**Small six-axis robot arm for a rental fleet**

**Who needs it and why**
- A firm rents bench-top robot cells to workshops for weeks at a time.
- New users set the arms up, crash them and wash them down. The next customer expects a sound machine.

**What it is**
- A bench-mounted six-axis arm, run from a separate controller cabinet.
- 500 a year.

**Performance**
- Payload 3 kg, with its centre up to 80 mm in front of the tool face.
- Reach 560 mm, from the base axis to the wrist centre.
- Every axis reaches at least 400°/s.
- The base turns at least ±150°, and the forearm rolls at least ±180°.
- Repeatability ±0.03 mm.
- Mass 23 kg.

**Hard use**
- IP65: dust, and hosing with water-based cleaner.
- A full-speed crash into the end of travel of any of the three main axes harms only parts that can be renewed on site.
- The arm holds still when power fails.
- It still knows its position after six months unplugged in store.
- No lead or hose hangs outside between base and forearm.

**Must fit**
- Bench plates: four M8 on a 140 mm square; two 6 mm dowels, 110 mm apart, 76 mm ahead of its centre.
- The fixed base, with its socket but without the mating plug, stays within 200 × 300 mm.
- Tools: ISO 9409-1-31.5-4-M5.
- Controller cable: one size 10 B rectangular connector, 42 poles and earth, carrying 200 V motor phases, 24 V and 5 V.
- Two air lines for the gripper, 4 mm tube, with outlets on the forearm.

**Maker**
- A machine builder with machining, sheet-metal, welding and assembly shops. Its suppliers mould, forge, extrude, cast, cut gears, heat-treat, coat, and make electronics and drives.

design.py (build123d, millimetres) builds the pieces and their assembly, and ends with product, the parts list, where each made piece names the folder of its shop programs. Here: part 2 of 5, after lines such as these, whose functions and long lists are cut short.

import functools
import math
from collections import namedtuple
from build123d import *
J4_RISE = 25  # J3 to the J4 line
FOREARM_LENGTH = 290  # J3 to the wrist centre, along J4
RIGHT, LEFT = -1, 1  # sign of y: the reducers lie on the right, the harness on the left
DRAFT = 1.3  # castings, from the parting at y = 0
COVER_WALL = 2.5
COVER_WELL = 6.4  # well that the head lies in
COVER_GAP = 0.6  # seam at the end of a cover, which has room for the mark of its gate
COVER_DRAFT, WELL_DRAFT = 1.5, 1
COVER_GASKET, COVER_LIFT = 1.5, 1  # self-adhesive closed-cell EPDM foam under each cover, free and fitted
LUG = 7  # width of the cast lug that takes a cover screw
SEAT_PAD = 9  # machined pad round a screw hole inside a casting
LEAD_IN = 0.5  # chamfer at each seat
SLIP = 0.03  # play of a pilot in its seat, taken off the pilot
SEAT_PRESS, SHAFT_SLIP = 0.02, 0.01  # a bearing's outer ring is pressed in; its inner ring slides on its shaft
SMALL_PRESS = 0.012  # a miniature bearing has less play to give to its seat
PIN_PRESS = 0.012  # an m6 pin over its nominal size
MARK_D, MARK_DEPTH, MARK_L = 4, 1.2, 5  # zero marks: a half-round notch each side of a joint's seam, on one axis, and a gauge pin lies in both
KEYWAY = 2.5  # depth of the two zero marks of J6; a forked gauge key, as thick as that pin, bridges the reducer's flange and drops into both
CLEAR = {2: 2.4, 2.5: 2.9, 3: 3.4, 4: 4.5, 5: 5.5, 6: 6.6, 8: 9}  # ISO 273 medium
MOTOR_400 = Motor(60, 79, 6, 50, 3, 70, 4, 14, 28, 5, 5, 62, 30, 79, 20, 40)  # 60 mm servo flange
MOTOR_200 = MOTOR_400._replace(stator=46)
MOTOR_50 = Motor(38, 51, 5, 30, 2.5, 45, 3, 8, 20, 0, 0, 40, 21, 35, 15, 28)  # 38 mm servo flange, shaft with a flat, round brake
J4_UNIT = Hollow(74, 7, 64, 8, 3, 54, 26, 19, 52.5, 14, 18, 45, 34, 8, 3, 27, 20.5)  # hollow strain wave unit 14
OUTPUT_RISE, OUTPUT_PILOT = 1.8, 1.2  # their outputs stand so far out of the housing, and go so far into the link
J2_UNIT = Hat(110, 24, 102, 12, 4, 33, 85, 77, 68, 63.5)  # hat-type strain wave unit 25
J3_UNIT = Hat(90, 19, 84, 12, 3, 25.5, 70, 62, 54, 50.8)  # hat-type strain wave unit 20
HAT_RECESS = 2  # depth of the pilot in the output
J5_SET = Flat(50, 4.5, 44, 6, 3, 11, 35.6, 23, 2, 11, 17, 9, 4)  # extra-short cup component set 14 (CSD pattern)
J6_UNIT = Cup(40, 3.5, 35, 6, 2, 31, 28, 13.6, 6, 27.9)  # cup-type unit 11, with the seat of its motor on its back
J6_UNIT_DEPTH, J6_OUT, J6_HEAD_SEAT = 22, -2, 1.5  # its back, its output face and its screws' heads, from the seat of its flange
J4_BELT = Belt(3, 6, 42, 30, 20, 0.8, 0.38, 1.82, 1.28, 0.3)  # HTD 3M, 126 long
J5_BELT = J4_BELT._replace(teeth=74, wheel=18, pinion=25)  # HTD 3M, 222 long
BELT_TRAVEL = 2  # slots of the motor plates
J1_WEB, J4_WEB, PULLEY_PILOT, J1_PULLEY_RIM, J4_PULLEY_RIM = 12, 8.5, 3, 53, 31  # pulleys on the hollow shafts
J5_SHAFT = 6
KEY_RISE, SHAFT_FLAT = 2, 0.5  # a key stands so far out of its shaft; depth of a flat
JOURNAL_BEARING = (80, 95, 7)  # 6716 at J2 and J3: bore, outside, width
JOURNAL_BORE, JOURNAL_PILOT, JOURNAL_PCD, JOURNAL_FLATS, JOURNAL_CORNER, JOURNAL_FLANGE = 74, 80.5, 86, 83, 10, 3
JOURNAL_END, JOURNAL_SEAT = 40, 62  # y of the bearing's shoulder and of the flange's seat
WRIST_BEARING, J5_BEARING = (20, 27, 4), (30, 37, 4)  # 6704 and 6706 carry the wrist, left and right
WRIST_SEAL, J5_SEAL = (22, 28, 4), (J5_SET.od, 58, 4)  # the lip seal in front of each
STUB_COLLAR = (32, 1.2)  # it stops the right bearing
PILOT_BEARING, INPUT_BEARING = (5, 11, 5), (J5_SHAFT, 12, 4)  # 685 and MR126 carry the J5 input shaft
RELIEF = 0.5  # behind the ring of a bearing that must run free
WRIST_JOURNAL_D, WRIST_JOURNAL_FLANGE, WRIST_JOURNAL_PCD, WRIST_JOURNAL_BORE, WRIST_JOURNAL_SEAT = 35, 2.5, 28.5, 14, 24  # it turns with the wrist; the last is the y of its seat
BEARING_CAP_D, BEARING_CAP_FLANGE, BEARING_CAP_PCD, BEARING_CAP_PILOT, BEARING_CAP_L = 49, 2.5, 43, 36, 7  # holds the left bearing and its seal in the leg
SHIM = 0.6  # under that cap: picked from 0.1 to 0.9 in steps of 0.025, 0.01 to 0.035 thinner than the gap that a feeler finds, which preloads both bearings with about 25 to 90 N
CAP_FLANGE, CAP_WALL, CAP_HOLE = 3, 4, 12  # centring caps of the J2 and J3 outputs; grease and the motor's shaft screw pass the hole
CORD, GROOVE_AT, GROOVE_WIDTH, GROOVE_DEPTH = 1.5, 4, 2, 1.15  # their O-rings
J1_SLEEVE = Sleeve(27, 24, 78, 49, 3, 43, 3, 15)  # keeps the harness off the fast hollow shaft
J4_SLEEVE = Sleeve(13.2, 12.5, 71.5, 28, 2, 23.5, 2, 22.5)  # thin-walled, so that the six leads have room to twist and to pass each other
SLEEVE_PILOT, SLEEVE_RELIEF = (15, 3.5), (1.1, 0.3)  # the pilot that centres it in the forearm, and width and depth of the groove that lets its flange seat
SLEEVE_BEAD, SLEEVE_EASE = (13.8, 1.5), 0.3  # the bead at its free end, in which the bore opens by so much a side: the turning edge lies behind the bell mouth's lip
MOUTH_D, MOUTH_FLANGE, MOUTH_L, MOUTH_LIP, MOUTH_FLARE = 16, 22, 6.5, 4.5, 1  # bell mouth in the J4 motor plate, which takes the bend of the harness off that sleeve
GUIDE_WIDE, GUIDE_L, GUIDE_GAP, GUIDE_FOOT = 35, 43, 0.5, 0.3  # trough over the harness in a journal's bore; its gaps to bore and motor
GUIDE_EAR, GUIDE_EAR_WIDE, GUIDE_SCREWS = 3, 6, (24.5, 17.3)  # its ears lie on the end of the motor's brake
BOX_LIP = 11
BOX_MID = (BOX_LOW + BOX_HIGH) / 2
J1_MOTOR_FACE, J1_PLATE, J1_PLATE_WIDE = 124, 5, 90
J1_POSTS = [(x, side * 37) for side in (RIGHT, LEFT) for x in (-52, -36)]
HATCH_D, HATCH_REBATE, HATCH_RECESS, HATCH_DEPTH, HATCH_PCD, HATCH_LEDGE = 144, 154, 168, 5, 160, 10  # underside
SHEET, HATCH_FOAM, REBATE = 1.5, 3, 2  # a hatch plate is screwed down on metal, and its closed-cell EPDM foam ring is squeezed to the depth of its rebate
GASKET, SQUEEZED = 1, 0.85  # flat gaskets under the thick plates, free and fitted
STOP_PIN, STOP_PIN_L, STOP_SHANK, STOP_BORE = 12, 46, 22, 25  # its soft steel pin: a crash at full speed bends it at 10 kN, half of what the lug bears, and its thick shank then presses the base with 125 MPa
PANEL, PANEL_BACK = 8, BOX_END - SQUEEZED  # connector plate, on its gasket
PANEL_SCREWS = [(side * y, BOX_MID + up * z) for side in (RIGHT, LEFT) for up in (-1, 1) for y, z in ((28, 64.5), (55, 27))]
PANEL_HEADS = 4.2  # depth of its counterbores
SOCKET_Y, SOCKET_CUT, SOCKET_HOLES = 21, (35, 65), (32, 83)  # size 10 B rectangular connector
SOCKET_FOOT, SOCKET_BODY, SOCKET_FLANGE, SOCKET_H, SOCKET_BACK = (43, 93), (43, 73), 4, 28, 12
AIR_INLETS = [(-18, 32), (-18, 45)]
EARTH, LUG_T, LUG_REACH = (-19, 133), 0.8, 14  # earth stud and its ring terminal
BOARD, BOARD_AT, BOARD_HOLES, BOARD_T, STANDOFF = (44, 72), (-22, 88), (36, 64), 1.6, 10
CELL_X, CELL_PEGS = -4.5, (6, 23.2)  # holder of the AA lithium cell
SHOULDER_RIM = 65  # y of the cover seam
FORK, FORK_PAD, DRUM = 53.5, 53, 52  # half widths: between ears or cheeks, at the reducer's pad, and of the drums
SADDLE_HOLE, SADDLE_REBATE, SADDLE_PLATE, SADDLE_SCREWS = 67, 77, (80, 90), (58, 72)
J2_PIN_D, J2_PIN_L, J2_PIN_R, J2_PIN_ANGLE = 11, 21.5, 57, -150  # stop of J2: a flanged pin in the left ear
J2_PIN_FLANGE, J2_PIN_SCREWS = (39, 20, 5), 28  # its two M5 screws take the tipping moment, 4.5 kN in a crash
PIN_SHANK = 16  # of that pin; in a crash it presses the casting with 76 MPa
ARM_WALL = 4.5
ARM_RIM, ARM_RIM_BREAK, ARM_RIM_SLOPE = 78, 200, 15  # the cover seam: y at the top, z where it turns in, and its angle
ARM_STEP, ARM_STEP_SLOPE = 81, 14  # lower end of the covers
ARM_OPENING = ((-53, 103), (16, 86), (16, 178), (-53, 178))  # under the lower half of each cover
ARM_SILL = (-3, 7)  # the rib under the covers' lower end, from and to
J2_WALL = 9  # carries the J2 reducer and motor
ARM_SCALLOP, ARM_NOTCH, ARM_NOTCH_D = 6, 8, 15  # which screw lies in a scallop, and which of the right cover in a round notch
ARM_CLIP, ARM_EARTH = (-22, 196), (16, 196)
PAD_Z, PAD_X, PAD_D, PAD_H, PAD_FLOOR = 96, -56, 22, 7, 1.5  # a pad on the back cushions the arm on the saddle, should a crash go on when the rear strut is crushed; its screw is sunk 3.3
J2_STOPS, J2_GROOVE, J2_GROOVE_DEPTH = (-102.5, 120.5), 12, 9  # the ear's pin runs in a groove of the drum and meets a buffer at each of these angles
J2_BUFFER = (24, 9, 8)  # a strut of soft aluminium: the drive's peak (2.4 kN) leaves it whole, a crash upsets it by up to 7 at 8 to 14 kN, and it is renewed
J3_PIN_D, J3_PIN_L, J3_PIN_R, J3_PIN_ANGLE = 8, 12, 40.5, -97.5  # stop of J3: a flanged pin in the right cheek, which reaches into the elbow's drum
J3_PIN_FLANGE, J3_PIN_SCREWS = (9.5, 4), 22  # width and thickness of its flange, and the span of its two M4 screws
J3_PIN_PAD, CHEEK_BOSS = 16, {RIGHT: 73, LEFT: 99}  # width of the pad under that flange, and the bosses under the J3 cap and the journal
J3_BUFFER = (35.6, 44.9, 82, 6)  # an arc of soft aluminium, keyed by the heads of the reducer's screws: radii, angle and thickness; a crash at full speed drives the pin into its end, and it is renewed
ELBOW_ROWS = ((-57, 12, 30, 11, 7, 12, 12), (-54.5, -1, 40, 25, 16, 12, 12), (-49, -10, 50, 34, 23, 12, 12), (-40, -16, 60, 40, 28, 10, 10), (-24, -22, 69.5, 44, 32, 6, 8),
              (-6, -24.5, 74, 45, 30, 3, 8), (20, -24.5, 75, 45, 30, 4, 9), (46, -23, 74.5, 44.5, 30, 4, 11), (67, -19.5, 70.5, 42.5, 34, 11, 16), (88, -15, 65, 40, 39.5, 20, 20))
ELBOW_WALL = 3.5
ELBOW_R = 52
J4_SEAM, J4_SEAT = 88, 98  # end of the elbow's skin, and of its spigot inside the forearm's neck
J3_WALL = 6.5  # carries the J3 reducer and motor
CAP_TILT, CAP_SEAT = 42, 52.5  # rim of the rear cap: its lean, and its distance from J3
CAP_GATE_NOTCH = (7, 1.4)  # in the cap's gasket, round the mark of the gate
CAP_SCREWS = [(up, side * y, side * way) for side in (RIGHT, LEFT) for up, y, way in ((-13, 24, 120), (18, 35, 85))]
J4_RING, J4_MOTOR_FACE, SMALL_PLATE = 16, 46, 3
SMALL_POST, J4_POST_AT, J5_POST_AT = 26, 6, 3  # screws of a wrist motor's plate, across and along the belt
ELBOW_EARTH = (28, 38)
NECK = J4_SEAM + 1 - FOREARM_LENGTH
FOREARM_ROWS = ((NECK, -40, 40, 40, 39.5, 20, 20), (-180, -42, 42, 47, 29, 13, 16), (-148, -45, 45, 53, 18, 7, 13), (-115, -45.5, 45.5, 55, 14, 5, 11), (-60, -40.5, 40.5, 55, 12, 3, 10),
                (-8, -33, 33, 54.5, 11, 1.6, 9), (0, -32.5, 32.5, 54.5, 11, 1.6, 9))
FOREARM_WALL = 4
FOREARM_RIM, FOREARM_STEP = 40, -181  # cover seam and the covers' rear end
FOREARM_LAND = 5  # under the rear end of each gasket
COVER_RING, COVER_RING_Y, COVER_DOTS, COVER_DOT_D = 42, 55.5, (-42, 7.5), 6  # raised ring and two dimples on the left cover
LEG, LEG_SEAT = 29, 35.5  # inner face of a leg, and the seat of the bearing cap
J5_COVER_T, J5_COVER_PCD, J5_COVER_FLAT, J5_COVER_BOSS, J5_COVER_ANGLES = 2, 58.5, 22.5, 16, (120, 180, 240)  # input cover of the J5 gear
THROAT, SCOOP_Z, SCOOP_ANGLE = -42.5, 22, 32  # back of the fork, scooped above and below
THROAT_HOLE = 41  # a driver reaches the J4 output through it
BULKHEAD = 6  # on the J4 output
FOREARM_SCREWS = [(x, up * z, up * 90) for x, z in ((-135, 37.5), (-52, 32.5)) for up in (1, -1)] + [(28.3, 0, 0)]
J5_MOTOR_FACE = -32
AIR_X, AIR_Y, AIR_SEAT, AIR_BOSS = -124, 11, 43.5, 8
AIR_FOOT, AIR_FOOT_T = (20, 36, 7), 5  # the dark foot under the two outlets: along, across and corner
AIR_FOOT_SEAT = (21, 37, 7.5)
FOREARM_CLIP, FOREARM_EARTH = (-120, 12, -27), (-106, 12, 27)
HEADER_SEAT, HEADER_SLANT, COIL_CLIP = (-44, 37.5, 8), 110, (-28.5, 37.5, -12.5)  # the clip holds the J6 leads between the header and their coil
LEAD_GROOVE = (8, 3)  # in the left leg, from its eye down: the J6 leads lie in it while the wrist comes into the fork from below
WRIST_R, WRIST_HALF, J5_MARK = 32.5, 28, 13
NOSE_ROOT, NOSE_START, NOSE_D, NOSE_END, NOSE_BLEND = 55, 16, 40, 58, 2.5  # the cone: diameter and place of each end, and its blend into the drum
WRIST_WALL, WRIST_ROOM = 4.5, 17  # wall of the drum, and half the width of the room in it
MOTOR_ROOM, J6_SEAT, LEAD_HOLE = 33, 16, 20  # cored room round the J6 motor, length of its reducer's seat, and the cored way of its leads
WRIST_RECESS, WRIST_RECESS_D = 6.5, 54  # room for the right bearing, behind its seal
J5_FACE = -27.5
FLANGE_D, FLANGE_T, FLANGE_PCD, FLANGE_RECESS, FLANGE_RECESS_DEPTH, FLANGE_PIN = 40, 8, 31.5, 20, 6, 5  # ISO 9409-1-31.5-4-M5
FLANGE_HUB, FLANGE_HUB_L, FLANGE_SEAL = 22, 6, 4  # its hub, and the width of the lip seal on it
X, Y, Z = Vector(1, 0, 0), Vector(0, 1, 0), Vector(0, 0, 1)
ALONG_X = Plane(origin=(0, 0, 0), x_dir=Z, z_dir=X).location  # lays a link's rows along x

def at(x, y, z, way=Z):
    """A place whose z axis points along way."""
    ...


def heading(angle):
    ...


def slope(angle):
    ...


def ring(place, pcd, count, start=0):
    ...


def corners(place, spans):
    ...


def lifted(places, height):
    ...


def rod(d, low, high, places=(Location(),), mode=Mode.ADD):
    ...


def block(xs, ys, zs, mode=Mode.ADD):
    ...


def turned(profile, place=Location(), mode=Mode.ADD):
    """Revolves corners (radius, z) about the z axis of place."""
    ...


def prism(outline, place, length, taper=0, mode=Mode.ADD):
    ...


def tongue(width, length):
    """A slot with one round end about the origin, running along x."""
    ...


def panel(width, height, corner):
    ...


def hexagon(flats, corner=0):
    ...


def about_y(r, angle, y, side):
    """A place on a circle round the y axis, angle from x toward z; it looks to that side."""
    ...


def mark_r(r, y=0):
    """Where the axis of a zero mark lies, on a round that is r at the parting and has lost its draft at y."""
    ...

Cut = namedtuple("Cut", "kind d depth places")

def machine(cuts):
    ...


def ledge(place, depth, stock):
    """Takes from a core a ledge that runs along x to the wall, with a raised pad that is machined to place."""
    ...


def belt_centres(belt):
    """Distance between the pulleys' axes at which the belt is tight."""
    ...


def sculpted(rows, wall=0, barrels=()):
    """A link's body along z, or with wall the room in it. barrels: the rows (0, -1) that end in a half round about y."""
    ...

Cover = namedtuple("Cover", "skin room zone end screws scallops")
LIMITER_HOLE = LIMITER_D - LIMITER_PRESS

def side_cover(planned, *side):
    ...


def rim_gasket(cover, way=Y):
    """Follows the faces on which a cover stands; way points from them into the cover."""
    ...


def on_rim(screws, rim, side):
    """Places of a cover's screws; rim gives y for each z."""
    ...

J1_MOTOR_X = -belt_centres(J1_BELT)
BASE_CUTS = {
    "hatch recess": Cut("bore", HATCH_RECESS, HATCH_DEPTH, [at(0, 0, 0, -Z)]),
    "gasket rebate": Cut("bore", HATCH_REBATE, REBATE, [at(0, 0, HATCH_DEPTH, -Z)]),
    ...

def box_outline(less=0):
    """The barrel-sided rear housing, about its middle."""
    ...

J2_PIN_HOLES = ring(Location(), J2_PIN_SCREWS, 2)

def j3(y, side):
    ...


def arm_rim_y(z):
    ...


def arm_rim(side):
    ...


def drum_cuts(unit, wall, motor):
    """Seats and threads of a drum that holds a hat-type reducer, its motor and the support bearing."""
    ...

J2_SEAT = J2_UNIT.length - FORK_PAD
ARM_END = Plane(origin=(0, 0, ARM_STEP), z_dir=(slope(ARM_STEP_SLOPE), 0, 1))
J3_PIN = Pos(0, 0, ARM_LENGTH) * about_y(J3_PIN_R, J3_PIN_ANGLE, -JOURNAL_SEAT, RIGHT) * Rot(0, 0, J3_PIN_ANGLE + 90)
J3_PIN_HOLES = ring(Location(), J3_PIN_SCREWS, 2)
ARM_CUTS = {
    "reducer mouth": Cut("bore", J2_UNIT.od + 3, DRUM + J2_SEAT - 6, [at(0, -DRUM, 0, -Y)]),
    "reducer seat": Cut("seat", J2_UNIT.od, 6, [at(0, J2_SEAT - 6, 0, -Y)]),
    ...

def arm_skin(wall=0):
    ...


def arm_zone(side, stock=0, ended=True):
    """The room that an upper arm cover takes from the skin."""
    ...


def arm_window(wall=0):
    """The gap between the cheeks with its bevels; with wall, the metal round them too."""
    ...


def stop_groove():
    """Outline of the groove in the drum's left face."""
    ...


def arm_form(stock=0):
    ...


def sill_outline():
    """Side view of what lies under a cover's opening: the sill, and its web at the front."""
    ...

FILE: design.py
def arm_core(stock=0):
    axis = at(0, 0, 0, Y)
    with BuildPart() as sides:  # side walls of the drum
        for side in (RIGHT, LEFT):
            block((-80, 80), (side * (DRUM - 6), side * 70), (-80, 120))
            add(arm_zone(side, -ARM_WALL, ended=False))
        extrude(sill_outline(), amount=ARM_RIM, both=True, mode=Mode.INTERSECT)
        with BuildPart(mode=Mode.SUBTRACT):
            block((-90, 90), (6 - DRUM, DRUM - 6), (0, 120))
            split(bisect_by=ARM_END.offset(ARM_SILL[0]), keep=Keep.BOTTOM)
    with BuildPart() as core:
        with BuildSketch(Plane.XZ) as opening:  # keeps the edges of the lower rim blunt
            Polygon(*ARM_OPENING, align=None)
            fillet(opening.vertices(), 3)
        extrude(amount=ARM_RIM, both=True)
        for side in (RIGHT, LEFT):
            add(arm_zone(side, stock + 0.01, ended=False), mode=Mode.SUBTRACT)
        add(arm_skin(ARM_WALL))
        add(arm_window(ARM_WALL), mode=Mode.SUBTRACT)
        add(sides.part, mode=Mode.SUBTRACT)
        with BuildPart(mode=Mode.SUBTRACT):  # the reducer's own room, walled off from motor and harness
            turned([(0, J2_SEAT - stock), (J2_UNIT.od / 2 - 2.5, J2_SEAT - stock), (J2_UNIT.od / 2 - 2.5, -DRUM), (65, -DRUM), (65, J2_SEAT + J2_WALL - 1),
                    (42, J2_SEAT + J2_WALL - 1), (40.5, J2_SEAT + J2_WALL), (40.5, J2_SEAT + J2_WALL + stock + 0.01), (0, J2_SEAT + J2_WALL + stock + 0.01)], axis)
        rod(81, J2_SEAT + J2_WALL + stock, 0, [axis])
        rod(MOTOR_400.pilot - 5, J2_SEAT - 5, 0, [axis])
        rod(2 * J2_PIN_R + J2_GROOVE + 7, JOURNAL_END - 3, DRUM, [axis], Mode.SUBTRACT)
        rod(JOURNAL_BEARING[1] - 8, 20, DRUM + 1, [axis])
        rod(J2_UNIT.od - 2, -DRUM - 1, J2_SEAT - 8, [axis])
        with BuildPart(mode=Mode.SUBTRACT):  # bosses and lugs
            for side in (RIGHT, LEFT):
                rod(CHEEK_BOSS[side], -9, 2, [j3(side * JOURNAL_SEAT, side)])
                for place in arm_rim(side):
                    prism(tongue(LUG, 12), place * Pos(0, 0, -15), 20)
            prism(tongue(13, ARM_EARTH[0] - ARM_CLIP[0]), at(ARM_CLIP[0], FORK, ARM_CLIP[1], Y), JOURNAL_SEAT + 3 + stock - FORK)
            rod(PAD_D + 8, -8, 0, [at(PAD_X, 0, PAD_Z, -X)])
            prism(tongue(J3_PIN_PAD, J3_PIN_SCREWS), J3_PIN * J3_PIN_HOLES[1] * Pos(0, 0, 2), FORK - JOURNAL_SEAT)
    return core.part


def make_upper_arm():
    with BuildPart() as arm:
        add(arm_form())
        add(arm_window(), mode=Mode.SUBTRACT)
        add(arm_core(), mode=Mode.SUBTRACT)
        with BuildPart(mode=Mode.SUBTRACT):  # faces of the drum
            for side in (RIGHT, LEFT):
                block((-90, 90), (side * DRUM, side * 70), (-90, 120))
            split(bisect_by=ARM_END, keep=Keep.BOTTOM)
        rod(J3_UNIT.out + 1, 0, 2, [j3(-FORK_PAD, RIGHT)])
        prism(hexagon(JOURNAL_FLATS + 1, JOURNAL_CORNER + 0.5), j3(JOURNAL_SEAT, LEFT), 20, mode=Mode.SUBTRACT)
        prism(tongue(J3_PIN_PAD + 2, J3_PIN_SCREWS), J3_PIN * J3_PIN_HOLES[1], 5, mode=Mode.SUBTRACT)
        extrude(stop_groove(), amount=J2_GROOVE_DEPTH, dir=-Y, mode=Mode.SUBTRACT)
        machine(ARM_CUTS)
    return arm.part


def arm_cover_plan(side):
    """Either cover, drawn on the left."""
    end = Plane(origin=(0, arm_rim_y(ARM_STEP) - 3, ARM_STEP + COVER_GAP), z_dir=ARM_END.z_dir - Y * slope(COVER_DRAFT))
    screws = arm_rim(LEFT)
    scallops = [(screws.pop(ARM_NOTCH), ARM_NOTCH_D, LIMITER_HOLE)] if side == RIGHT else []
    scallops += [(screws.pop(ARM_SCALLOP), COVER_WELL + 1, LIMITER_HOLE)]
    return Cover(arm_skin(), arm_skin(COVER_WALL), arm_zone(LEFT), end, screws, scallops)


def make_left_arm_cover():
    with BuildPart() as cover:
        add(side_cover(arm_cover_plan, LEFT))
    return cover.part


def make_right_arm_cover():
    with BuildPart() as cover:
        mirror(side_cover(arm_cover_plan, RIGHT), Plane.XZ)
    return cover.part


def make_left_arm_gasket():
    return rim_gasket(side_cover(arm_cover_plan, LEFT))


def make_right_arm_gasket():
    with BuildPart() as gasket:
        mirror(rim_gasket(side_cover(arm_cover_plan, RIGHT)), Plane.XZ)
    return gasket.part


# ================================================================ elbow
J3_SEAT = J3_UNIT.length - FORK_PAD
J4_MOTOR_Z = J4_RISE + belt_centres(J4_BELT)
J4_POSTS = [(side * SMALL_POST, J4_MOTOR_Z + J4_POST_AT) for side in (RIGHT, LEFT)]
CAP_WAY = Vector(-heading(CAP_TILT).X, 0, heading(CAP_TILT).Y)
CAP_PLANE = Plane(origin=CAP_WAY * CAP_SEAT, x_dir=Y.cross(CAP_WAY), z_dir=CAP_WAY)
CAP_RIM = [CAP_PLANE.location * Pos(up, y) * Rot(0, 0, out) for up, y, out in CAP_SCREWS]
J4_PLACE = at(J4_SEAT, 0, J4_RISE, X)
ELBOW_CUTS = {
    "reducer seat": Cut("seat", J3_UNIT.od, DRUM + J3_SEAT, [at(0, -DRUM, 0, -Y)]),
    **drum_cuts(J3_UNIT, J3_WALL, MOTOR_200),
    "J4 seat": Cut("seat", J4_UNIT.body, J4_RING, [J4_PLACE]),
    "J4 screws": Cut("tap", J4_UNIT.screw, 10, ring(J4_PLACE, J4_UNIT.pcd, J4_UNIT.n)),
    "earth screw": Cut("nut", 4, 8, [at(J4_MOTOR_FACE + SMALL_PLATE, *ELBOW_EARTH, -X)]),
    "J3 mark": Cut("notch", MARK_D, MARK_L, [at(-mark_r(ELBOW_R, FORK), -DRUM, 0, -Y)]),
    "J4 mark": Cut("notch", MARK_D, 3, [at(J4_SEAM, 0, mark_r(ELBOW_ROWS[-1][2]), X)]),
    "motor plate screws": Cut("nut", 3, 8, [at(J4_MOTOR_FACE + SMALL_PLATE, y, z, -X) for y, z in J4_POSTS]),
    "cap screws": Cut("tap", 3, 7, CAP_RIM),
}


def elbow_skin(wall=0):
    return ALONG_X * sculpted(ELBOW_ROWS, wall)


def barrel(r, half):
    """Profile of a drum with draft to both ends."""
    return [(0, -half), (r - half * slope(DRAFT), -half), (r, 0), (r - half * slope(DRAFT), half), (0, half)]


def elbow_form(stock=0):
    with BuildPart() as form:
        add(elbow_skin())
        if stock:
            extrude(form.faces().sort_by(Axis.X)[-1], amount=J4_SEAT - J4_SEAM + 2 * stock)
        rod(J4_UNIT.od, J4_SEAM - J4_SEAT, 0, [J4_PLACE])
        split(bisect_by=CAP_PLANE.offset(2 * stock), keep=Keep.BOTTOM)
        turned(barrel(ELBOW_R, DRUM + stock), at(0, 0, 0, Y) * Rot(0, 0, 90))
    return form.part


def elbow_core(stock=0):
    axis = at(0, 0, 0, Y)
    with BuildPart() as core:
        add(elbow_skin(ELBOW_WALL))
        split(bisect_by=Plane.YZ.offset(J4_SEAT - J4_RING), keep=Keep.BOTTOM)
        rod(2 * (ELBOW_R - 5.5), J3_SEAT, JOURNAL_END, [axis])
        rod(2 * ELBOW_R - 5, -DRUM, J3_SEAT + J3_WALL - 0.5, [axis], Mode.SUBTRACT)
        rod(81, J3_SEAT, J3_SEAT + J3_WALL + stock, [axis], Mode.SUBTRACT)
        rod(2 * ELBOW_R - 5, JOURNAL_END - 3, DRUM, [axis], Mode.SUBTRACT)
        for y, z in J4_POSTS + [ELBOW_EARTH]:
            ledge(at(J4_MOTOR_FACE + SMALL_PLATE, y, z, -X) * Rot(0, 0, 0 if y > 0 else 180), 8, stock)
        for place in CAP_RIM:
            prism(tongue(LUG, 16), place * Pos(0, 0, -10), 30, mode=Mode.SUBTRACT)
        rod(J3_UNIT.od - 5, -DRUM - 1, J3_SEAT - 2.5, [axis])
        rod(MOTOR_200.pilot - 5, J3_SEAT - 5, 0, [axis])
        rod(JOURNAL_BEARING[1] - 8, 20, DRUM + 1, [axis])
        rod(J4_UNIT.body - 5, -J4_RING - 5, 10, [J4_PLACE])
    return core.part


def make_elbow_housing():
    with BuildPart() as elbow:
        add(elbow_form())
        add(elbow_core(), mode=Mode.SUBTRACT)
        machine(ELBOW_CUTS)
    return elbow.part


def elbow_cap_plan():
    """The cap lies on its rim."""
    down = CAP_PLANE.location.inverse()
    with BuildPart() as zone:
        block((-120, 120), (-120, 120), (0, 80))
    return Cover(down * elbow_skin(), down * elbow_skin(COVER_WALL), zone.part, Plane.XY.offset(-5), [down * place for place in CAP_RIM], [])


def make_elbow_cap():
    with BuildPart() as cap:
        add(side_cover(elbow_cap_plan))
    return cap.part


def make_elbow_gasket():
    rim, (wide, deep) = rim_gasket(side_cover(elbow_cap_plan), Z), CAP_GATE_NOTCH
    with BuildPart() as gasket:
        add(rim)
        with BuildSketch(Pos(rim.bounding_box().min.X, 0)):
            RectangleRounded(2 * deep, wide, 1)
        extrude(amount=COVER_GASKET, mode=Mode.SUBTRACT)
    return gasket.part


# ================================================================ forearm
def forearm_rim(side):
    return on_rim(FOREARM_SCREWS, lambda z: FOREARM_RIM, side)


J4_FACE = J4_SEAT + J4_UNIT.face - FOREARM_LENGTH
J5_MOTOR_X = -belt_centres(J5_BELT)
BULKHEAD_FRONT = at(J4_FACE + BULKHEAD, 0, 0, X)
AIR_PLACE = at(AIR_X, 0, AIR_SEAT)

FOREARM_CUTS = {
    "neck": Cut("bore", J4_UNIT.od + 1, J4_SEAT - J4_SEAM + J4_UNIT.flange + 3, [at(NECK, 0, 0, -X)]),
    "neck floor": Cut("bore", J4_UNIT.body + 2, J4_FACE - OUTPUT_PILOT - NECK, [at(NECK, 0, 0, -X)]),
    "J4 pilot": Cut("bore", J4_UNIT.out, OUTPUT_PILOT, [at(J4_FACE - OUTPUT_PILOT, 0, 0, -X)]),
    "J4 shaft relief": Cut("bore", J4_UNIT.shaft + 1, 1.5, [at(J4_FACE, 0, 0, -X)]),
    "sleeve hole": Cut("ream", SLEEVE_PILOT[0], BULKHEAD, [at(J4_FACE, 0, 0, -X)]),
    "J4 output screws": Cut("drill", CLEAR[J4_UNIT.out_screw], BULKHEAD, ring(BULKHEAD_FRONT, J4_UNIT.out_pcd, J4_UNIT.out_n)),
    "sleeve screws": Cut("nut", J4_SLEEVE.screw, BULKHEAD, ring(BULKHEAD_FRONT, J4_SLEEVE.pcd, 2, J4_SLEEVE.start)),
    "throat hole": Cut("bore", THROAT_HOLE, FOREARM_WALL + 2, [at(THROAT, 0, 0, X)]),
    "J5 seat": Cut("seat", J5_SET.od, FOREARM_RIM - LEG, [at(0, -FOREARM_RIM, 0, -Y)]),
    "J5 screws": Cut("tap", 3, 7, [about_y(J5_COVER_PCD / 2, a, -FOREARM_RIM, RIGHT) for a in J5_COVER_ANGLES]),
    "journal face": Cut("spot", BEARING_CAP_D + 1, FOREARM_RIM - LEG_SEAT + 0.5, [at(0, LEG_SEAT, 0, Y)]),
    "journal seat": Cut("seat", BEARING_CAP_PILOT, LEG_SEAT - LEG, [at(0, LEG_SEAT, 0, Y)]),
    "journal screws": Cut("nut", 3, LEG_SEAT - LEG, ring(at(0, LEG_SEAT, 0, Y), BEARING_CAP_PCD, 4, 45)),
    "motor plate screws": Cut("nut", 3, 7, [at(J5_MOTOR_X - J5_POST_AT, J5_MOTOR_FACE, up * SMALL_POST, -Y) for up in (1, -1)]),
    "clip screw": Cut("nut", 4, 7, [at(*FOREARM_CLIP, Y)]),
    "earth screw": Cut("nut", 4, 7, [at(*FOREARM_EARTH, Y)]),
    "header screw": Cut("tap", 4, 5.1, [at(*HEADER_SEAT, Y)]),
    "coil clip screw": Cut("tap", 4, 5.1, [at(*COIL_CLIP, Y)]),
    "J4 mark": Cut("notch", MARK_D, MARK_L, [at(NECK, 0, mark_r(FOREARM_ROWS[0][2]), -X)]),
    "J5 mark": Cut("flute", MARK_D, MARK_L, [about_y(mark_r(WRIST_R, LEG), J5_MARK, -LEG, LEFT)]),
    "air ports": Cut("nut", 5, AIR_BOSS, [at(AIR_X, side * AIR_Y, AIR_SEAT) for side in (RIGHT, LEFT)]),
    "right cover screws": Cut("tap", 3, 7, forearm_rim(RIGHT)),
    "left cover screws": Cut("tap", 3, 7, forearm_rim(LEFT)),
}


def forearm_skin(wall=0):
    return ALONG_X * sculpted(FOREARM_ROWS, wall, (-1,))


def forearm_zone(side, stock=0):
    """The room that a forearm cover takes from the skin."""
    with BuildPart() as zone:
        block((FOREARM_STEP + stock, 60), (side * (FOREARM_RIM + stock), side * 80), (-70, 70))
    return zone.part


def forearm_gap(wall=0):
    """The gap of the fork, with its two scoops; with wall, the metal round them too."""
    with BuildPart() as gap:
        block((THROAT - wall, 70), (-LEG - wall, LEG + wall), (-80, 80))
        for up in (1, -1):
            run = Vector(-heading(SCOOP_ANGLE).X, 0, up * heading(SCOOP_ANGLE).Y)
            floor = Plane(origin=(THROAT, 0, up * SCOOP_Z), x_dir=Y * -up, z_dir=run)
            prism(panel(2 * (LEG + wall) - 1, 70, 14 + wall), floor.location * Pos(0, 35 - wall, -10), 75)
    return gap.part


def forearm_form(stock=0):
    with BuildPart() as form:
        add(forearm_skin())
        if stock:
            extrude(form.faces().sort_by(Axis.X)[0], amount=2 * stock)
        for side in (RIGHT, LEFT):
            add(forearm_zone(side, stock), mode=Mode.SUBTRACT)
    return form.part


def forearm_core(stock=0):
    with BuildPart() as core:
        add(forearm_skin(FOREARM_WALL))
        land = FOREARM_STEP + FOREARM_LAND - BULKHEAD_FRONT.position.X
        turned([(0, -40), (60, -40), (60, land), (34, land), (31, -1), (22, -1), (20.5, 0), (0, 0)], BULKHEAD_FRONT, Mode.SUBTRACT)
        if stock:
            rod(THROAT_HOLE - 1, -1, stock, [BULKHEAD_FRONT], Mode.SUBTRACT)
        add(forearm_gap(FOREARM_WALL), mode=Mode.SUBTRACT)
        with BuildPart(mode=Mode.SUBTRACT):  # bosses and lugs
            rod(61, -LEG_SEAT - 2, LEG_SEAT + 2, [at(0, 0, 0, Y)])
            rod(J5_COVER_PCD + 8, -FOREARM_RIM - 3.5, -LEG, [at(0, 0, 0, Y)])
            rod(SEAT_PAD + 2, LEG + 1 - HEADER_SEAT[1], 0, FOREARM_CUTS["header screw"].places + FOREARM_CUTS["coil clip screw"].places)
            for place in forearm_rim(RIGHT) + forearm_rim(LEFT):
                prism(tongue(LUG, 12), place * Pos(0, 0, -11), 14.5)
        for place, up in zip(FOREARM_CUTS["motor plate screws"].places, (1, -1)):
            ledge(place * Rot(0, 0, up * 90), 7, stock)
        for place, up in zip(FOREARM_CUTS["clip screw"].places + FOREARM_CUTS["earth screw"].places, (-1, 1)):
            ledge(place * Rot(0, 0, -up * 90), 7, stock)
        prism(panel(14, 2 * AIR_Y + 14, 6), at(AIR_X, 0, AIR_SEAT - AIR_BOSS + 1), 15, mode=Mode.SUBTRACT)
        rod(SEAT_PAD, -AIR_BOSS - stock, -5, FOREARM_CUTS["air ports"].places, Mode.SUBTRACT)
    return core.part


def make_forearm():
    with BuildPart() as forearm:
        add(forearm_form())
        add(forearm_gap(), mode=Mode.SUBTRACT)
        add(forearm_core(), mode=Mode.SUBTRACT)
        block((-LEAD_GROOVE[0] / 2, LEAD_GROOVE[0] / 2), (0, LEG + LEAD_GROOVE[1]), (-2 * WRIST_R, 0), Mode.SUBTRACT)
        prism(panel(*AIR_FOOT_SEAT), AIR_PLACE, AIR_FOOT_T, mode=Mode.SUBTRACT)
        machine(FOREARM_CUTS)
    return forearm.part


def forearm_cover_plan(side):
    """Either cover, drawn on the left."""
    end = Plane(origin=(FOREARM_STEP + COVER_GAP, FOREARM_RIM, 0), z_dir=(1, -slope(COVER_DRAFT), 0))
    *screws, tip = forearm_rim(LEFT)
    with BuildPart() as skin:
        add(forearm_skin())
        if side == LEFT:
            r, dot = COVER_RING / 2, COVER_DOT_D / 2
            turned([(r - 2.5, -4), (r + 0.5, -4), (r, 0), (r - 2, 0)], at(0, COVER_RING_Y, 0, Y))
            for up in (1, -1):
                turned([(0, -1.4), (dot - 0.5, -1.4), (dot, 0), (0, 0)], at(COVER_DOTS[0], COVER_RING_Y, up * COVER_DOTS[1], Y), Mode.SUBTRACT)
    return Cover(skin.part, forearm_skin(COVER_WALL), forearm_zone(LEFT), end, screws, [(tip, COVER_WELL + 1, LIMITER_HOLE)])


def make_left_forearm_cover():
    with BuildPart() as cover:
        add(side_cover(forearm_cover_plan, LEFT))
    return cover.part


def make_right_forearm_cover():
    with BuildPart() as cover:
        add(side_cover(forearm_cover_plan, RIGHT))
    return cover.part


def make_forearm_gasket():
    return rim_gasket(side_cover(forearm_cover_plan, RIGHT))


# ================================================================ wrist
NOSE = at(NOSE_END, 0, 0, X)
J6_MOTOR_FACE = NOSE_END - J6_UNIT_DEPTH
J5_OUTPUT, WRIST_FLOOR = at(0, J5_FACE, 0, -Y), at(0, WRIST_RECESS - WRIST_HALF, 0, -Y)
PILOT_SEAT = 3.5  # the rest of the pilot bearing stands out, and centres the flexspline
WRIST_CUTS = {
    "J6 seat": Cut("seat", J6_UNIT.body, J6_SEAT + 1, [NOSE]),
    "J6 screws": Cut("tap", J6_UNIT.screw, 5.5, ring(NOSE, J6_UNIT.pcd, J6_UNIT.n)),
    "pilot seat": Cut("seat", PILOT_BEARING[1] - SMALL_PRESS, PILOT_SEAT, [J5_OUTPUT]),
    "pilot relief": Cut("bore", PILOT_BEARING[1] - 2, PILOT_SEAT + RELIEF, [J5_OUTPUT]),
    "J5 output screws": Cut("tap", 3, 7, ring(J5_OUTPUT, J5_SET.out_pcd, J5_SET.out_n)),
    "journal seat": Cut("seat", WRIST_JOURNAL_D, WRIST_HALF - WRIST_JOURNAL_SEAT, [at(0, WRIST_HALF, 0, Y)]),
    "journal screws": Cut("nut", 3, WRIST_JOURNAL_SEAT - WRIST_ROOM, ring(at(0, WRIST_JOURNAL_SEAT, 0, Y), WRIST_JOURNAL_PCD, 4, 45)),
    "J5 mark": Cut("notch", MARK_D, 3, [about_y(mark_r(WRIST_R, LEG), J5_MARK, -WRIST_HALF, RIGHT)]),
    "J6 mark": Cut("slot", MARK_D, MARK_L, [NOSE * Rot(0, 0, -90) * Pos((NOSE_D + MARK_D) / 2 - KEYWAY, 0)]),
}


def wrist_form(stock=0):
    with BuildPart() as form:
        turned(barrel(WRIST_R, WRIST_HALF + stock), at(0, 0, 0, Y) * Rot(0, 0, 180))
        turned([(0, NOSE_START), (NOSE_ROOT / 2, NOSE_START), (NOSE_D / 2, NOSE_END), (0, NOSE_END)], ALONG_X)
        fillet(form.edges().filter_by(GeomType.BSPLINE), NOSE_BLEND)
        if stock:
            rod(NOSE_D, 0, 2 * stock, [NOSE])
    return form.part


def wrist_core():
    with BuildPart() as core:
        rod(2 * (WRIST_R - WRIST_WALL), -WRIST_ROOM, WRIST_ROOM, [at(0, 0, 0, Y) * Rot(0, 0, 180)])
        fillet(core.edges().filter_by(GeomType.CIRCLE), 4)
        rod(MOTOR_ROOM, -NOSE_END, -J6_SEAT, [NOSE])
        fillet(core.edges().sort_by(Axis.X)[-1], 2)
        rod(LEAD_HOLE, 0, WRIST_HALF, [at(0, 0, 0, Y)])
    return core.part


def make_wrist_body():
    r, top = (J5_BEARING[0] - SHAFT_SLIP) / 2, WRIST_FLOOR.position.Y - J5_FACE
    collar, rise = STUB_COLLAR
    with BuildPart() as wrist:
        add(wrist_form())
        add(wrist_core(), mode=Mode.SUBTRACT)
        rod(WRIST_RECESS_D, 0, WRIST_RECESS, [WRIST_FLOOR], Mode.SUBTRACT)
        machine({"seal seat": Cut("seat", *J5_SEAL[1:], [at(0, -WRIST_HALF, 0, -Y)])})
        turned([(0, 0), (collar / 2, 0), (collar / 2, rise), (r, rise), (r, top - LEAD_IN), (r - LEAD_IN, top), (0, top)], WRIST_FLOOR)  # stub of the right bearing
        machine(WRIST_CUTS)
    return wrist.part


# ================================================================ plates
PANEL_FACE = at(PANEL_BACK - PANEL, 0, BOX_MID, -X)
SOCKET = PANEL_FACE * Pos(SOCKET_Y, 0)
SOCKET_AT = SOCKET * Pos(0, 0, SQUEEZED)
BOARD_FOOT = at(PANEL_BACK, *BOARD_AT, X)
PANEL_HOLES = lifted(BASE_CUTS["panel screws"].places, SQUEEZED + PANEL)
PANEL_CUTS = {
    "screw heads": Cut("bore", 8, PANEL_HEADS, PANEL_HOLES),
    "screws": Cut("drill", CLEAR[4], PANEL, PANEL_HOLES),
    "socket screws": Cut("nut", 4, PANEL, corners(SOCKET, SOCKET_HOLES)),
    "air ports": Cut("nut", 5, PANEL, [at(PANEL_BACK - PANEL, y, z, -X) for y, z in AIR_INLETS]),
    "earth stud": Cut("nut", 4, PANEL, [at(PANEL_BACK - PANEL, *EARTH, -X)]),
    "standoffs": Cut("tap", 3, 5, corners(BOARD_FOOT, BOARD_HOLES)),
}
J1_MOTOR = at(J1_MOTOR_X, 0, J1_MOTOR_FACE)
J1_PLATE_CUTS = {"motor screws": Cut("nut", MOTOR_400.screw, J1_PLATE, ring(at(0, 0, J1_PLATE), MOTOR_400.pcd, 4, 45))}
WRIST_PLATE_CUTS = {"motor screws": Cut("nut", MOTOR_50.screw, SMALL_PLATE, ring(at(0, 0, SMALL_PLATE), MOTOR_50.pcd, 4, 45))}
MOUTH_AT = Pos(-belt_centres(J4_BELT), 0, 0)


def make_connector_plate():
    with BuildPart() as plate:
        prism(box_outline(), PANEL_FACE, -PANEL)
        prism(panel(*SOCKET_CUT, 4), SOCKET, -PANEL, mode=Mode.SUBTRACT)
        machine(PANEL_CUTS)
    return plate.part


def make_connector_gasket():
    with BuildPart() as gasket:
        with BuildSketch():
            add(box_outline())
            add(box_outline(BOX_LIP), mode=Mode.SUBTRACT)
            with Locations(*[(y, z - BOX_MID) for y, z in PANEL_SCREWS]):
                Circle(CLEAR[4] / 2, mode=Mode.SUBTRACT)
        extrude(amount=GASKET)
    return gasket.part


def make_socket_gasket():
    with BuildPart() as gasket:
        with BuildSketch():
            RectangleRounded(*SOCKET_FOOT, 4)
            RectangleRounded(*SOCKET_CUT, 4, mode=Mode.SUBTRACT)
            with GridLocations(*SOCKET_HOLES, 2, 2):
                Circle(CLEAR[4] / 2, mode=Mode.SUBTRACT)
        extrude(amount=GASKET)
    return gasket.part


def make_bottom_plate():
    with BuildPart() as plate:
        with BuildSketch():
            Circle(HATCH_RECESS / 2 - 0.5)
            with PolarLocations(HATCH_PCD / 2, 6, 30):
                Circle(CLEAR[3] / 2, mode=Mode.SUBTRACT)
        extrude(amount=SHEET)
    return plate.part


def make_bottom_gasket():
    return make_tube(HATCH_REBATE, HATCH_D, HATCH_FOAM)


def make_saddle_plate():
    with BuildPart() as plate:
        with BuildSketch():
            RectangleRounded(*SADDLE_PLATE, 9)
            with GridLocations(*SADDLE_SCREWS, 2, 2):
                Circle(CLEAR[3] / 2, mode=Mode.SUBTRACT)
        extrude(amount=SHEET)
    return plate.part


def make_saddle_gasket():
    return make_tube(SADDLE_REBATE, SADDLE_HOLE, HATCH_FOAM)


def make_j1_motor_plate():
    with BuildPart() as plate:
        with BuildSketch():
            with Locations((BELT_TRAVEL / 2, 0)):
                RectangleRounded(MOTOR_400.frame + 2 + BELT_TRAVEL, J1_PLATE_WIDE, 6)
            Circle(MOTOR_400.pilot / 2 + 0.1, mode=Mode.SUBTRACT)
            with Locations(*[(x - J1_MOTOR_X, y) for x, y in J1_POSTS]):
                SlotCenterToCenter(2 * BELT_TRAVEL, CLEAR[5], mode=Mode.SUBTRACT)
        extrude(amount=J1_PLATE)
        machine(J1_PLATE_CUTS)
    return plate.part


def wrist_motor_plate(ears, apron=False):
    with BuildPart() as plate:
        with BuildSketch():
            RectangleRounded(MOTOR_50.frame, MOTOR_50.frame, 4)
            with Locations((ears, 0)):
                RectangleRounded(11, 2 * SMALL_POST + 9, 4)
                with GridLocations(1, 2 * SMALL_POST, 1, 2):
                    SlotCenterToCenter(BELT_TRAVEL, CLEAR[3], mode=Mode.SUBTRACT)
            if apron:  # stands between the harness and the spinning pulley
                with Locations(MOUTH_AT):
                    add(tongue(J4_PULLEY_RIM, 20))
                    Circle(MOUTH_D / 2, mode=Mode.SUBTRACT)
            Circle(MOTOR_50.pilot / 2 + 0.1, mode=Mode.SUBTRACT)
        extrude(amount=SMALL_PLATE)
        machine(WRIST_PLATE_CUTS)
    return plate.part


def make_j4_motor_plate():
    return wrist_motor_plate(J4_POST_AT, apron=True)


def make_j5_motor_plate():
    return wrist_motor_plate(J5_POST_AT)


def make_j2_buffer():
    """Its round heel lies in the end of the groove, and its hollow end meets the stop pin."""
    reach, width, thick = J2_BUFFER
    with BuildPart() as buffer:
        with BuildSketch():
            Circle(J2_GROOVE / 2 - 0.1)
            Rectangle(reach - J2_PIN_D / 2 + 1, width, align=(Align.MIN, Align.CENTER))
            with Locations((reach, 0)):
                Circle(J2_PIN_D / 2, mode=Mode.SUBTRACT)
        extrude(amount=thick)
    return buffer.part


def make_j3_buffer():
    """It lies on the reducer's ring, between the heads of two screws and round those of two more; the stop pin meets either end."""
    inner, outer, angle, thick = J3_BUFFER
    pitch, notch = 360 / J3_UNIT.n, HEAD[J3_UNIT.screw] + 0.4
    with BuildPart() as buffer:
        with BuildSketch(Plane.XZ.rotated((0, 0, -angle / 2))):
            with Locations((inner, 0)):
                Rectangle(outer - inner, thick, align=Align.MIN)
        revolve(axis=Axis.Z, revolution_arc=angle)
        for side in (1, -1):
            prism(tongue(notch, notch), Rot(0, 0, side * pitch / 2) * Pos(J3_UNIT.pcd / 2, 0), thick, mode=Mode.SUBTRACT)
    return buffer.part


def make_outlet_foot():
    with BuildPart() as foot:
        with BuildSketch():
            RectangleRounded(*AIR_FOOT)
            with Locations((0, -AIR_Y), (0, AIR_Y)):
                Circle(CLEAR[5] / 2, mode=Mode.SUBTRACT)
        extrude(amount=AIR_FOOT_T)
    return foot.part


def make_encoder_board():
    with BuildPart() as board:
        with BuildSketch():
            Rectangle(*BOARD)
            with GridLocations(*BOARD_HOLES, 2, 2):
                Circle(1.6, mode=Mode.SUBTRACT)
            with Locations(*[(CELL_X + k * CELL_PEGS[0], k * CELL_PEGS[1]) for k in (1, -1)]):
                Circle(1.3, mode=Mode.SUBTRACT)
        extrude(amount=BOARD_T)
    return board.part


# ================================================================ turned pieces
JOURNAL_LENGTH = JOURNAL_SEAT - JOURNAL_END
JOURNAL_HOLES = ring(at(0, 0, JOURNAL_FLANGE), JOURNAL_PCD, 6)
JOURNAL_CUTS = {  # two of the six holes are tapped a size larger, for the screws that jack the journal out
    "screws": Cut("drill", CLEAR[3], JOURNAL_FLANGE, JOURNAL_HOLES[1:3] + JOURNAL_HOLES[4:]),
    "jacking threads": Cut("nut", 4, JOURNAL_FLANGE, JOURNAL_HOLES[::3]),
}
WRIST_JOURNAL_CUTS = {"screws": Cut("drill", CLEAR[3], WRIST_JOURNAL_FLANGE, ring(at(0, 0, WRIST_JOURNAL_FLANGE), WRIST_JOURNAL_PCD, 4, 45))}
BEARING_CAP_CUTS = {"screws": Cut("drill", CLEAR[3], BEARING_CAP_FLANGE, ring(at(0, 0, BEARING_CAP_FLANGE), BEARING_CAP_PCD, 4, 45))}
WRIST_BEARING_Z = WRIST_SEAL[2] + RELIEF - BEARING_CAP_L
J2_PIN_CUTS = {"screws": Cut("drill", CLEAR[5], J2_PIN_FLANGE[2], lifted(J2_PIN_HOLES, J2_PIN_FLANGE[2]))}
J3_PIN_CUTS = {"screws": Cut("drill", CLEAR[4], J3_PIN_FLANGE[1], lifted(J3_PIN_HOLES, J3_PIN_FLANGE[1]))}
FLANGE_FACE = FLANGE_HUB_L + FLANGE_T
FLANGE_HEADS = ring(at(0, 0, FLANGE_FACE - FLANGE_RECESS_DEPTH), J6_UNIT.out_pcd, J6_UNIT.out_n, 45)
FLANGE_CUTS = {
    "tool screws": Cut("nut", 5, FLANGE_T, ring(at(0, 0, FLANGE_FACE), FLANGE_PCD, 4, 45)),
    "tool pin": Cut("ream", FLANGE_PIN, FLANGE_T, ring(at(0, 0, FLANGE_FACE), FLANGE_PCD, 1, 90)),
    "screws": Cut("drill", CLEAR[3], FLANGE_FACE - FLANGE_RECESS_DEPTH, FLANGE_HEADS),
    "screw heads": Cut("bore", 6, 3, FLANGE_HEADS),
    "J6 mark": Cut("slot", MARK_D, FLANGE_T + 0.5, [Rot(0, 0, -90) * Pos((FLANGE_D + MARK_D) / 2 - KEYWAY, 0, FLANGE_FACE)]),
}


def nose(r, z):
    """Corners of a pilot's lower end with its lead-in."""
    return [(r - LEAD_IN, z), (r, z + LEAD_IN)]


def cable_bore(r, low, high, ease=1):
    """Corners of a bore that is eased at both ends, from the top down."""
    return [(r + ease, high), (r, high - ease), (r, low + ease), (r + ease, low)]


def journal_profile():
    """Bearing seat and pilot, from the lower end up."""
    r, pilot, step = (JOURNAL_BEARING[0] - SLIP) / 2, (JOURNAL_PILOT - SLIP) / 2, FORK - JOURNAL_SEAT
    return [*nose(r, -JOURNAL_LENGTH), (r, step), (pilot, step + LEAD_IN), (pilot, 0)]


def make_journal():
    with BuildPart() as journal:
        prism(hexagon(JOURNAL_FLATS, JOURNAL_CORNER), Location(), JOURNAL_FLANGE)
        turned([(0, -JOURNAL_LENGTH), *journal_profile(), (0, 0)])
        turned([(0, JOURNAL_FLANGE), *cable_bore(JOURNAL_BORE / 2, -JOURNAL_LENGTH, JOURNAL_FLANGE), (0, -JOURNAL_LENGTH)], mode=Mode.SUBTRACT)
        machine(JOURNAL_CUTS)
    return journal.part


def wrist_journal_profile():
    """Outside from the flange up, over the seal's track to the bearing's seat, and inside from the top down."""
    rim, track, r = (WRIST_JOURNAL_D - SLIP) / 2, (WRIST_SEAL[0] - SLIP) / 2, (WRIST_BEARING[0] - SHAFT_SLIP) / 2
    step = LEG_SEAT + SHIM + WRIST_BEARING_Z - WRIST_JOURNAL_SEAT
    top = step + WRIST_BEARING[2] + LEAD_IN
    outside = [*nose(rim, 0), (rim, WRIST_JOURNAL_FLANGE), (track, WRIST_JOURNAL_FLANGE), (track, step - LEAD_IN), (track - 0.2, step), (r, step), (r, top - LEAD_IN), (r - LEAD_IN, top)]
    return outside, cable_bore(WRIST_JOURNAL_BORE / 2, 0, top, LEAD_IN)


def lathe_piece(profile, cuts):
    with BuildPart() as piece:
        turned(profile[0] + profile[1])
        if cuts:
            machine(cuts)
    return piece.part


def make_wrist_journal():
    return lathe_piece(wrist_journal_profile(), WRIST_JOURNAL_CUTS)


def bearing_cap_profile():
    """Outside from the pilot's end up, and inside down from the lip behind the bearing to the seal's seat."""
    pilot, rim, seat, seal, end = (BEARING_CAP_PILOT - SLIP) / 2, BEARING_CAP_D / 2, (WRIST_BEARING[1] - SEAT_PRESS) / 2, WRIST_SEAL[1] / 2, -BEARING_CAP_L
    lip, step = WRIST_BEARING_Z + WRIST_BEARING[2], end + WRIST_SEAL[2]
    inside = [(seat - 1, BEARING_CAP_FLANGE), (seat - 1, lip), (seat, lip), (seat, step + RELIEF), (seal, step), (seal, end + LEAD_IN), (seal + LEAD_IN, end)]
    return [*nose(pilot, end), (pilot, 0), (rim, 0), (rim, BEARING_CAP_FLANGE)], inside


def make_wrist_bearing_cap():
    return lathe_piece(bearing_cap_profile(), BEARING_CAP_CUTS)


def make_wrist_shim():
    with BuildPart() as shim:
        with BuildSketch():
            Circle(BEARING_CAP_D / 2)
            Circle(BEARING_CAP_PILOT / 2 + 0.4, mode=Mode.SUBTRACT)
            with PolarLocations(BEARING_CAP_PCD / 2, 4, 45):
                Circle(CLEAR[3] / 2, mode=Mode.SUBTRACT)
        extrude(amount=SHIM)
    return shim.part


def make_j1_stop_pin():
    """Its thick shank fills the bore of the base, and its thin end carries the buffer."""
    r, shank = (STOP_PIN + PIN_PRESS) / 2, (STOP_SHANK + PIN_PRESS) / 2
    with BuildPart() as stop:
        turned([(0, 0), *nose(shank, 0), (shank, STOP_BORE), (r, STOP_BORE), (r, STOP_PIN_L - 1), (r - 1, STOP_PIN_L), (0, STOP_PIN_L)])
    return stop.part


def j2_pin_profile():
    """From the tip up to the flange."""
    r, shank, step = J2_PIN_D / 2, (PIN_SHANK - SLIP) / 2, FORK - SHOULDER_RIM
    return [*nose(r, -J2_PIN_L), (r, step - 1), (r + 1, step), *nose(shank, step), (shank, 0)]


def make_j2_stop_pin():
    length, width, thick = J2_PIN_FLANGE
    with BuildPart() as stop:
        with BuildSketch() as flange:
            Polygon(*[(k * x, k * y) for k in (1, -1) for x, y in ((length / 2, -4), (length / 2, 4), (0, width / 2))], align=None)
            fillet(flange.vertices(), 3)
        extrude(amount=thick)
        turned([(0, -J2_PIN_L), *j2_pin_profile(), (0, 0)])
        machine(J2_PIN_CUTS)
    return stop.part


def j3_pin_profile():
    """From the tip up to the flange."""
    r = (J3_PIN_D - SLIP) / 2
    return [(r - 0.2, -J3_PIN_L), (r, 0.2 - J3_PIN_L), (r, 0)]


def make_j3_stop_pin():
    width, thick = J3_PIN_FLANGE
    with BuildPart() as stop:
        with BuildSketch():
            SlotCenterToCenter(J3_PIN_SCREWS, width)
        extrude(amount=thick)
        turned([(0, -J3_PIN_L), *j3_pin_profile(), (0, 0)])
        machine(J3_PIN_CUTS)
    return stop.part


def cap_plan(unit, wall):
    """A cap that centres a reducer's output in the fork and keeps its grease in."""
    r, end, rim = (unit.recess - SLIP) / 2, 0.2 - wall - HAT_RECESS, (unit.out + 1) / 2
    low, high = -GROOVE_AT - GROOVE_WIDTH / 2, -GROOVE_AT + GROOVE_WIDTH / 2
    outside = [*nose(r, end), (r, low), (r - GROOVE_DEPTH, low), (r - GROOVE_DEPTH, high), (r, high), (r, 0), (rim, 0), (rim, CAP_FLANGE - LEAD_IN), (rim - LEAD_IN, CAP_FLANGE)]
    inside = [(CAP_HOLE / 2, CAP_FLANGE), (CAP_HOLE / 2, 0), (unit.recess / 2 - CAP_WALL, 0), (unit.recess / 2 - CAP_WALL, end)]
    return (outside, inside), {"screws": Cut("drill", CLEAR[unit.screw], CAP_FLANGE, ring(at(0, 0, CAP_FLANGE), unit.out_pcd, unit.n))}


J2_CAP = cap_plan(J2_UNIT, SHOULDER_RIM - FORK_PAD)
J3_CAP = cap_plan(J3_UNIT, JOURNAL_SEAT - FORK_PAD)


def make_j2_cap():
    return lathe_piece(*J2_CAP)


def make_j3_cap():
    return lathe_piece(*J3_CAP)


def sleeve_plan(sleeve):
    r, bore = sleeve.d / 2 - 0.05, sleeve.bore / 2
    outside = [(r - 0.3, -sleeve.length), (r, 0.3 - sleeve.length), (r, 0), (sleeve.flange / 2, 0), (sleeve.flange / 2, sleeve.thick)]
    inside = [(bore + sleeve.thick / 2, sleeve.thick), (bore, sleeve.thick / 2), (bore, -sleeve.length)]
    return (outside, inside), {"screws": Cut("drill", CLEAR[sleeve.screw], sleeve.thick, ring(at(0, 0, sleeve.thick), sleeve.pcd, 2, sleeve.start))}


def make_j1_sleeve():
    return lathe_piece(*sleeve_plan(J1_SLEEVE))

def j4_sleeve_plan():
    """Outside: bead, tube, pilot, relief and flange. The pilot has room for its coat."""
    (outside, inside), cuts = sleeve_plan(J4_SLEEVE)
    r, bore, end, (groove, depth) = J4_SLEEVE.d / 2, J4_SLEEVE.bore / 2, -J4_SLEEVE.length, SLEEVE_RELIEF
    bead, neck = SLEEVE_BEAD[0] / 2, end + SLEEVE_BEAD[1]
    pilot, root = SLEEVE_PILOT[0] / 2 - SLIP, -SLEEVE_PILOT[1]
    tube = [(bead - 0.15, end), (bead, end + 0.15), (bead, neck), (r, neck + 1), (r, root - 1), (pilot, root)]
    relief = [(pilot, -groove), (pilot - depth, -groove), (pilot - depth, 0)]
    return (tube + relief + outside[-2:], inside[:-1] + [(bore, neck), (bore + SLEEVE_EASE, end)]), cuts


def make_j4_sleeve():
    return lathe_piece(*j4_sleeve_plan())


def mouth_profile():
    """Outside from the harness's side on, and inside back to it; the end of the J4 sleeve turns in its counterbore."""
    r, bore, room = (MOUTH_D + 0.1) / 2, J4_SLEEVE.bore / 2, SLEEVE_BEAD[0] / 2 + BELT_TRAVEL / 2
    outside = [*nose(r, 0), (r, SMALL_PLATE), (MOUTH_FLANGE / 2, SMALL_PLATE), (MOUTH_FLANGE / 2, MOUTH_L)]
    return outside, [(room, MOUTH_L), (room, MOUTH_LIP), (bore, MOUTH_LIP), (bore, 2.5), (bore + MOUTH_FLARE / 3, 0.9), (bore + MOUTH_FLARE, 0)]


def make_bell_mouth():
    return lathe_piece(mouth_profile(), {})


def flange_profile():
    r, hub, floor = FLANGE_D / 2, (FLANGE_HUB - SLIP) / 2, FLANGE_FACE - FLANGE_RECESS_DEPTH
    outside = [*nose(hub, 0), (hub, FLANGE_HUB_L), (r, FLANGE_HUB_L), (r, FLANGE_FACE - LEAD_IN), (r - LEAD_IN, FLANGE_FACE)]
    inside = [(FLANGE_RECESS / 2 + LEAD_IN, FLANGE_FACE), (FLANGE_RECESS / 2, FLANGE_FACE - LEAD_IN), (FLANGE_RECESS / 2, floor), (0, floor), (0, 0)]
    return outside, inside


def make_tool_flange():
    return lathe_piece(flange_profile(), FLANGE_CUTS)


# ================================================================ J5 gear: the circular spline's seat at z = 0, z outward
J5_CUP = J5_SET.length - J5_SET.ring
J5_SEAT = J5_FACE - J5_CUP
J5_NOSE = J5_SEAT - WRIST_FLOOR.position.Y + STUB_COLLAR[1]
J5_RIM = J5_SEAT + FOREARM_RIM
J5_CAM = (J5_SET.ring - J5_SET.cam) / 2
J5_INPUT = J5_SET.ring + RELIEF
J5_COVER_TOP = J5_INPUT + INPUT_BEARING[2] + 1
J5_SHAFT_END = J5_SEAT - J5_MOTOR_FACE + MOTOR_50.reach - 0.3
J5_CARRIER_CUTS = {"screws": Cut("tap", J5_SET.screw, 8.8, ring(Location(), J5_SET.pcd, J5_SET.n, 30))}
J5_COVER_CUTS = {
    "relief": Cut("bore", J5_SET.teeth + 2.4, RELIEF, [at(0, 0, J5_SET.ring, -Z)]),
    "bearing seat": Cut("seat", INPUT_BEARING[1] - SMALL_PRESS, INPUT_BEARING[2], [at(0, 0, J5_INPUT, -Z)]),
    "shaft hole": Cut("bore", INPUT_BEARING[1] - 1.5, J5_COVER_TOP - J5_INPUT, [at(0, 0, J5_INPUT, -Z)]),
    "gear screws": Cut("drill", CLEAR[J5_SET.screw], J5_RIM + J5_COVER_T - J5_SET.ring, ring(at(0, 0, J5_SET.ring, -Z), J5_SET.pcd, J5_SET.n, 30)),
    "leg screws": Cut("drill", CLEAR[3], J5_COVER_T, [Pos(heading(a) * J5_COVER_PCD / 2) * at(0, 0, J5_RIM, -Z) for a in J5_COVER_ANGLES]),
}


def j5_carrier_profile():
    """The ring that holds the circular spline and, round the cup's floor, the wrist's right bearing; the right seal runs on its outside."""
    r, seat, room, lip = (J5_SET.od - SLIP) / 2, (J5_BEARING[1] - SEAT_PRESS) / 2, J5_SET.teeth / 2 + 1.2, J5_NOSE + J5_BEARING[2]
    inside = [(room, 0), (room, lip + 0.8), (seat - 0.9, lip + 0.8), (seat - 0.9, lip), (seat, lip), (seat, J5_NOSE + LEAD_IN), (seat + LEAD_IN, J5_NOSE)]
    return [(r - LEAD_IN, J5_NOSE), (r, J5_NOSE + 2 * LEAD_IN), (r, 0)], inside


def make_j5_carrier():
    return lathe_piece(j5_carrier_profile(), J5_CARRIER_CUTS)


def j5_shaft_profile():
    """From the pilot to the collar, and on from there: the cam's seat, the bearing's shoulder and the pulley's end."""
    pilot, cam, r = (PILOT_BEARING[0] - SHAFT_SLIP) / 2, (J5_SET.bore + SEAT_PRESS) / 2, (J5_SHAFT - SHAFT_SLIP) / 2
    end = -J5_CUP - PILOT_SEAT
    step = end + PILOT_BEARING[2] + 0.1
    return ([*nose(pilot, end), (pilot, step), (pilot + 0.8, step), (pilot + 0.8, J5_CAM - 1), (cam + 1, J5_CAM - 1)],
            [(cam + 1, J5_CAM), (cam, J5_CAM), (cam, J5_CAM + J5_SET.cam - 0.3), (cam - 0.3, J5_CAM + J5_SET.cam), (r + 0.8, J5_CAM + J5_SET.cam), (r + 0.8, J5_INPUT), (r, J5_INPUT),
             (r, J5_SHAFT_END - LEAD_IN), (r - LEAD_IN, J5_SHAFT_END)])


def make_j5_input_shaft():
    inner, outer = j5_shaft_profile()
    with BuildPart() as shaft:
        turned([(0, inner[0][1]), *inner, *outer, (0, J5_SHAFT_END)])
        block((J5_SHAFT / 2 - SHAFT_FLAT, J5_SHAFT), (-J5_SHAFT, J5_SHAFT), (J5_COVER_TOP + 1, J5_SHAFT_END), Mode.SUBTRACT)
    return shaft.part


def j5_cover_outline():
    with BuildSketch(Plane.XY.offset(J5_RIM)) as outline:
        Circle(J5_SET.od / 2 + 1.5)
        with BuildLine(mode=Mode.PRIVATE):
            middle = CenterArc((0, 0), J5_COVER_PCD / 2, J5_COVER_ANGLES[0], J5_COVER_ANGLES[-1] - J5_COVER_ANGLES[0])
        SlotArc(middle, 6.5)
        fillet([v for v in outline.vertices() if v.X < 0 and math.hypot(v.X, v.Y) < J5_SET.od / 2 + 1.6], 6)
    return outline.sketch


def make_j5_input_cover():
    r = (J5_SET.od - SLIP) / 2
    with BuildPart() as cover:
        extrude(j5_cover_outline(), amount=J5_COVER_T, dir=Z)
        block((J5_COVER_FLAT, 40), (-20, 20), (J5_RIM, J5_COVER_TOP), Mode.SUBTRACT)  # room for the front screw of the forearm cover
        turned([(0, J5_SET.ring), *nose(r, J5_SET.ring), (r, J5_RIM), (0, J5_RIM)])
        rod(J5_COVER_BOSS, J5_RIM, J5_COVER_TOP)
        machine(J5_COVER_CUTS)
    return cover.part


# ================================================================ cable guide of J2 and J3: the end of the motor's brake at z = 0
MOTOR_FLAT, GUIDE_R = MOTOR_400.frame / 2, JOURNAL_BORE / 2 - GUIDE_GAP
GUIDE_HOLES = [at(GUIDE_SCREWS[0], side * GUIDE_SCREWS[1], 0, -Z) for side in (1, -1)]
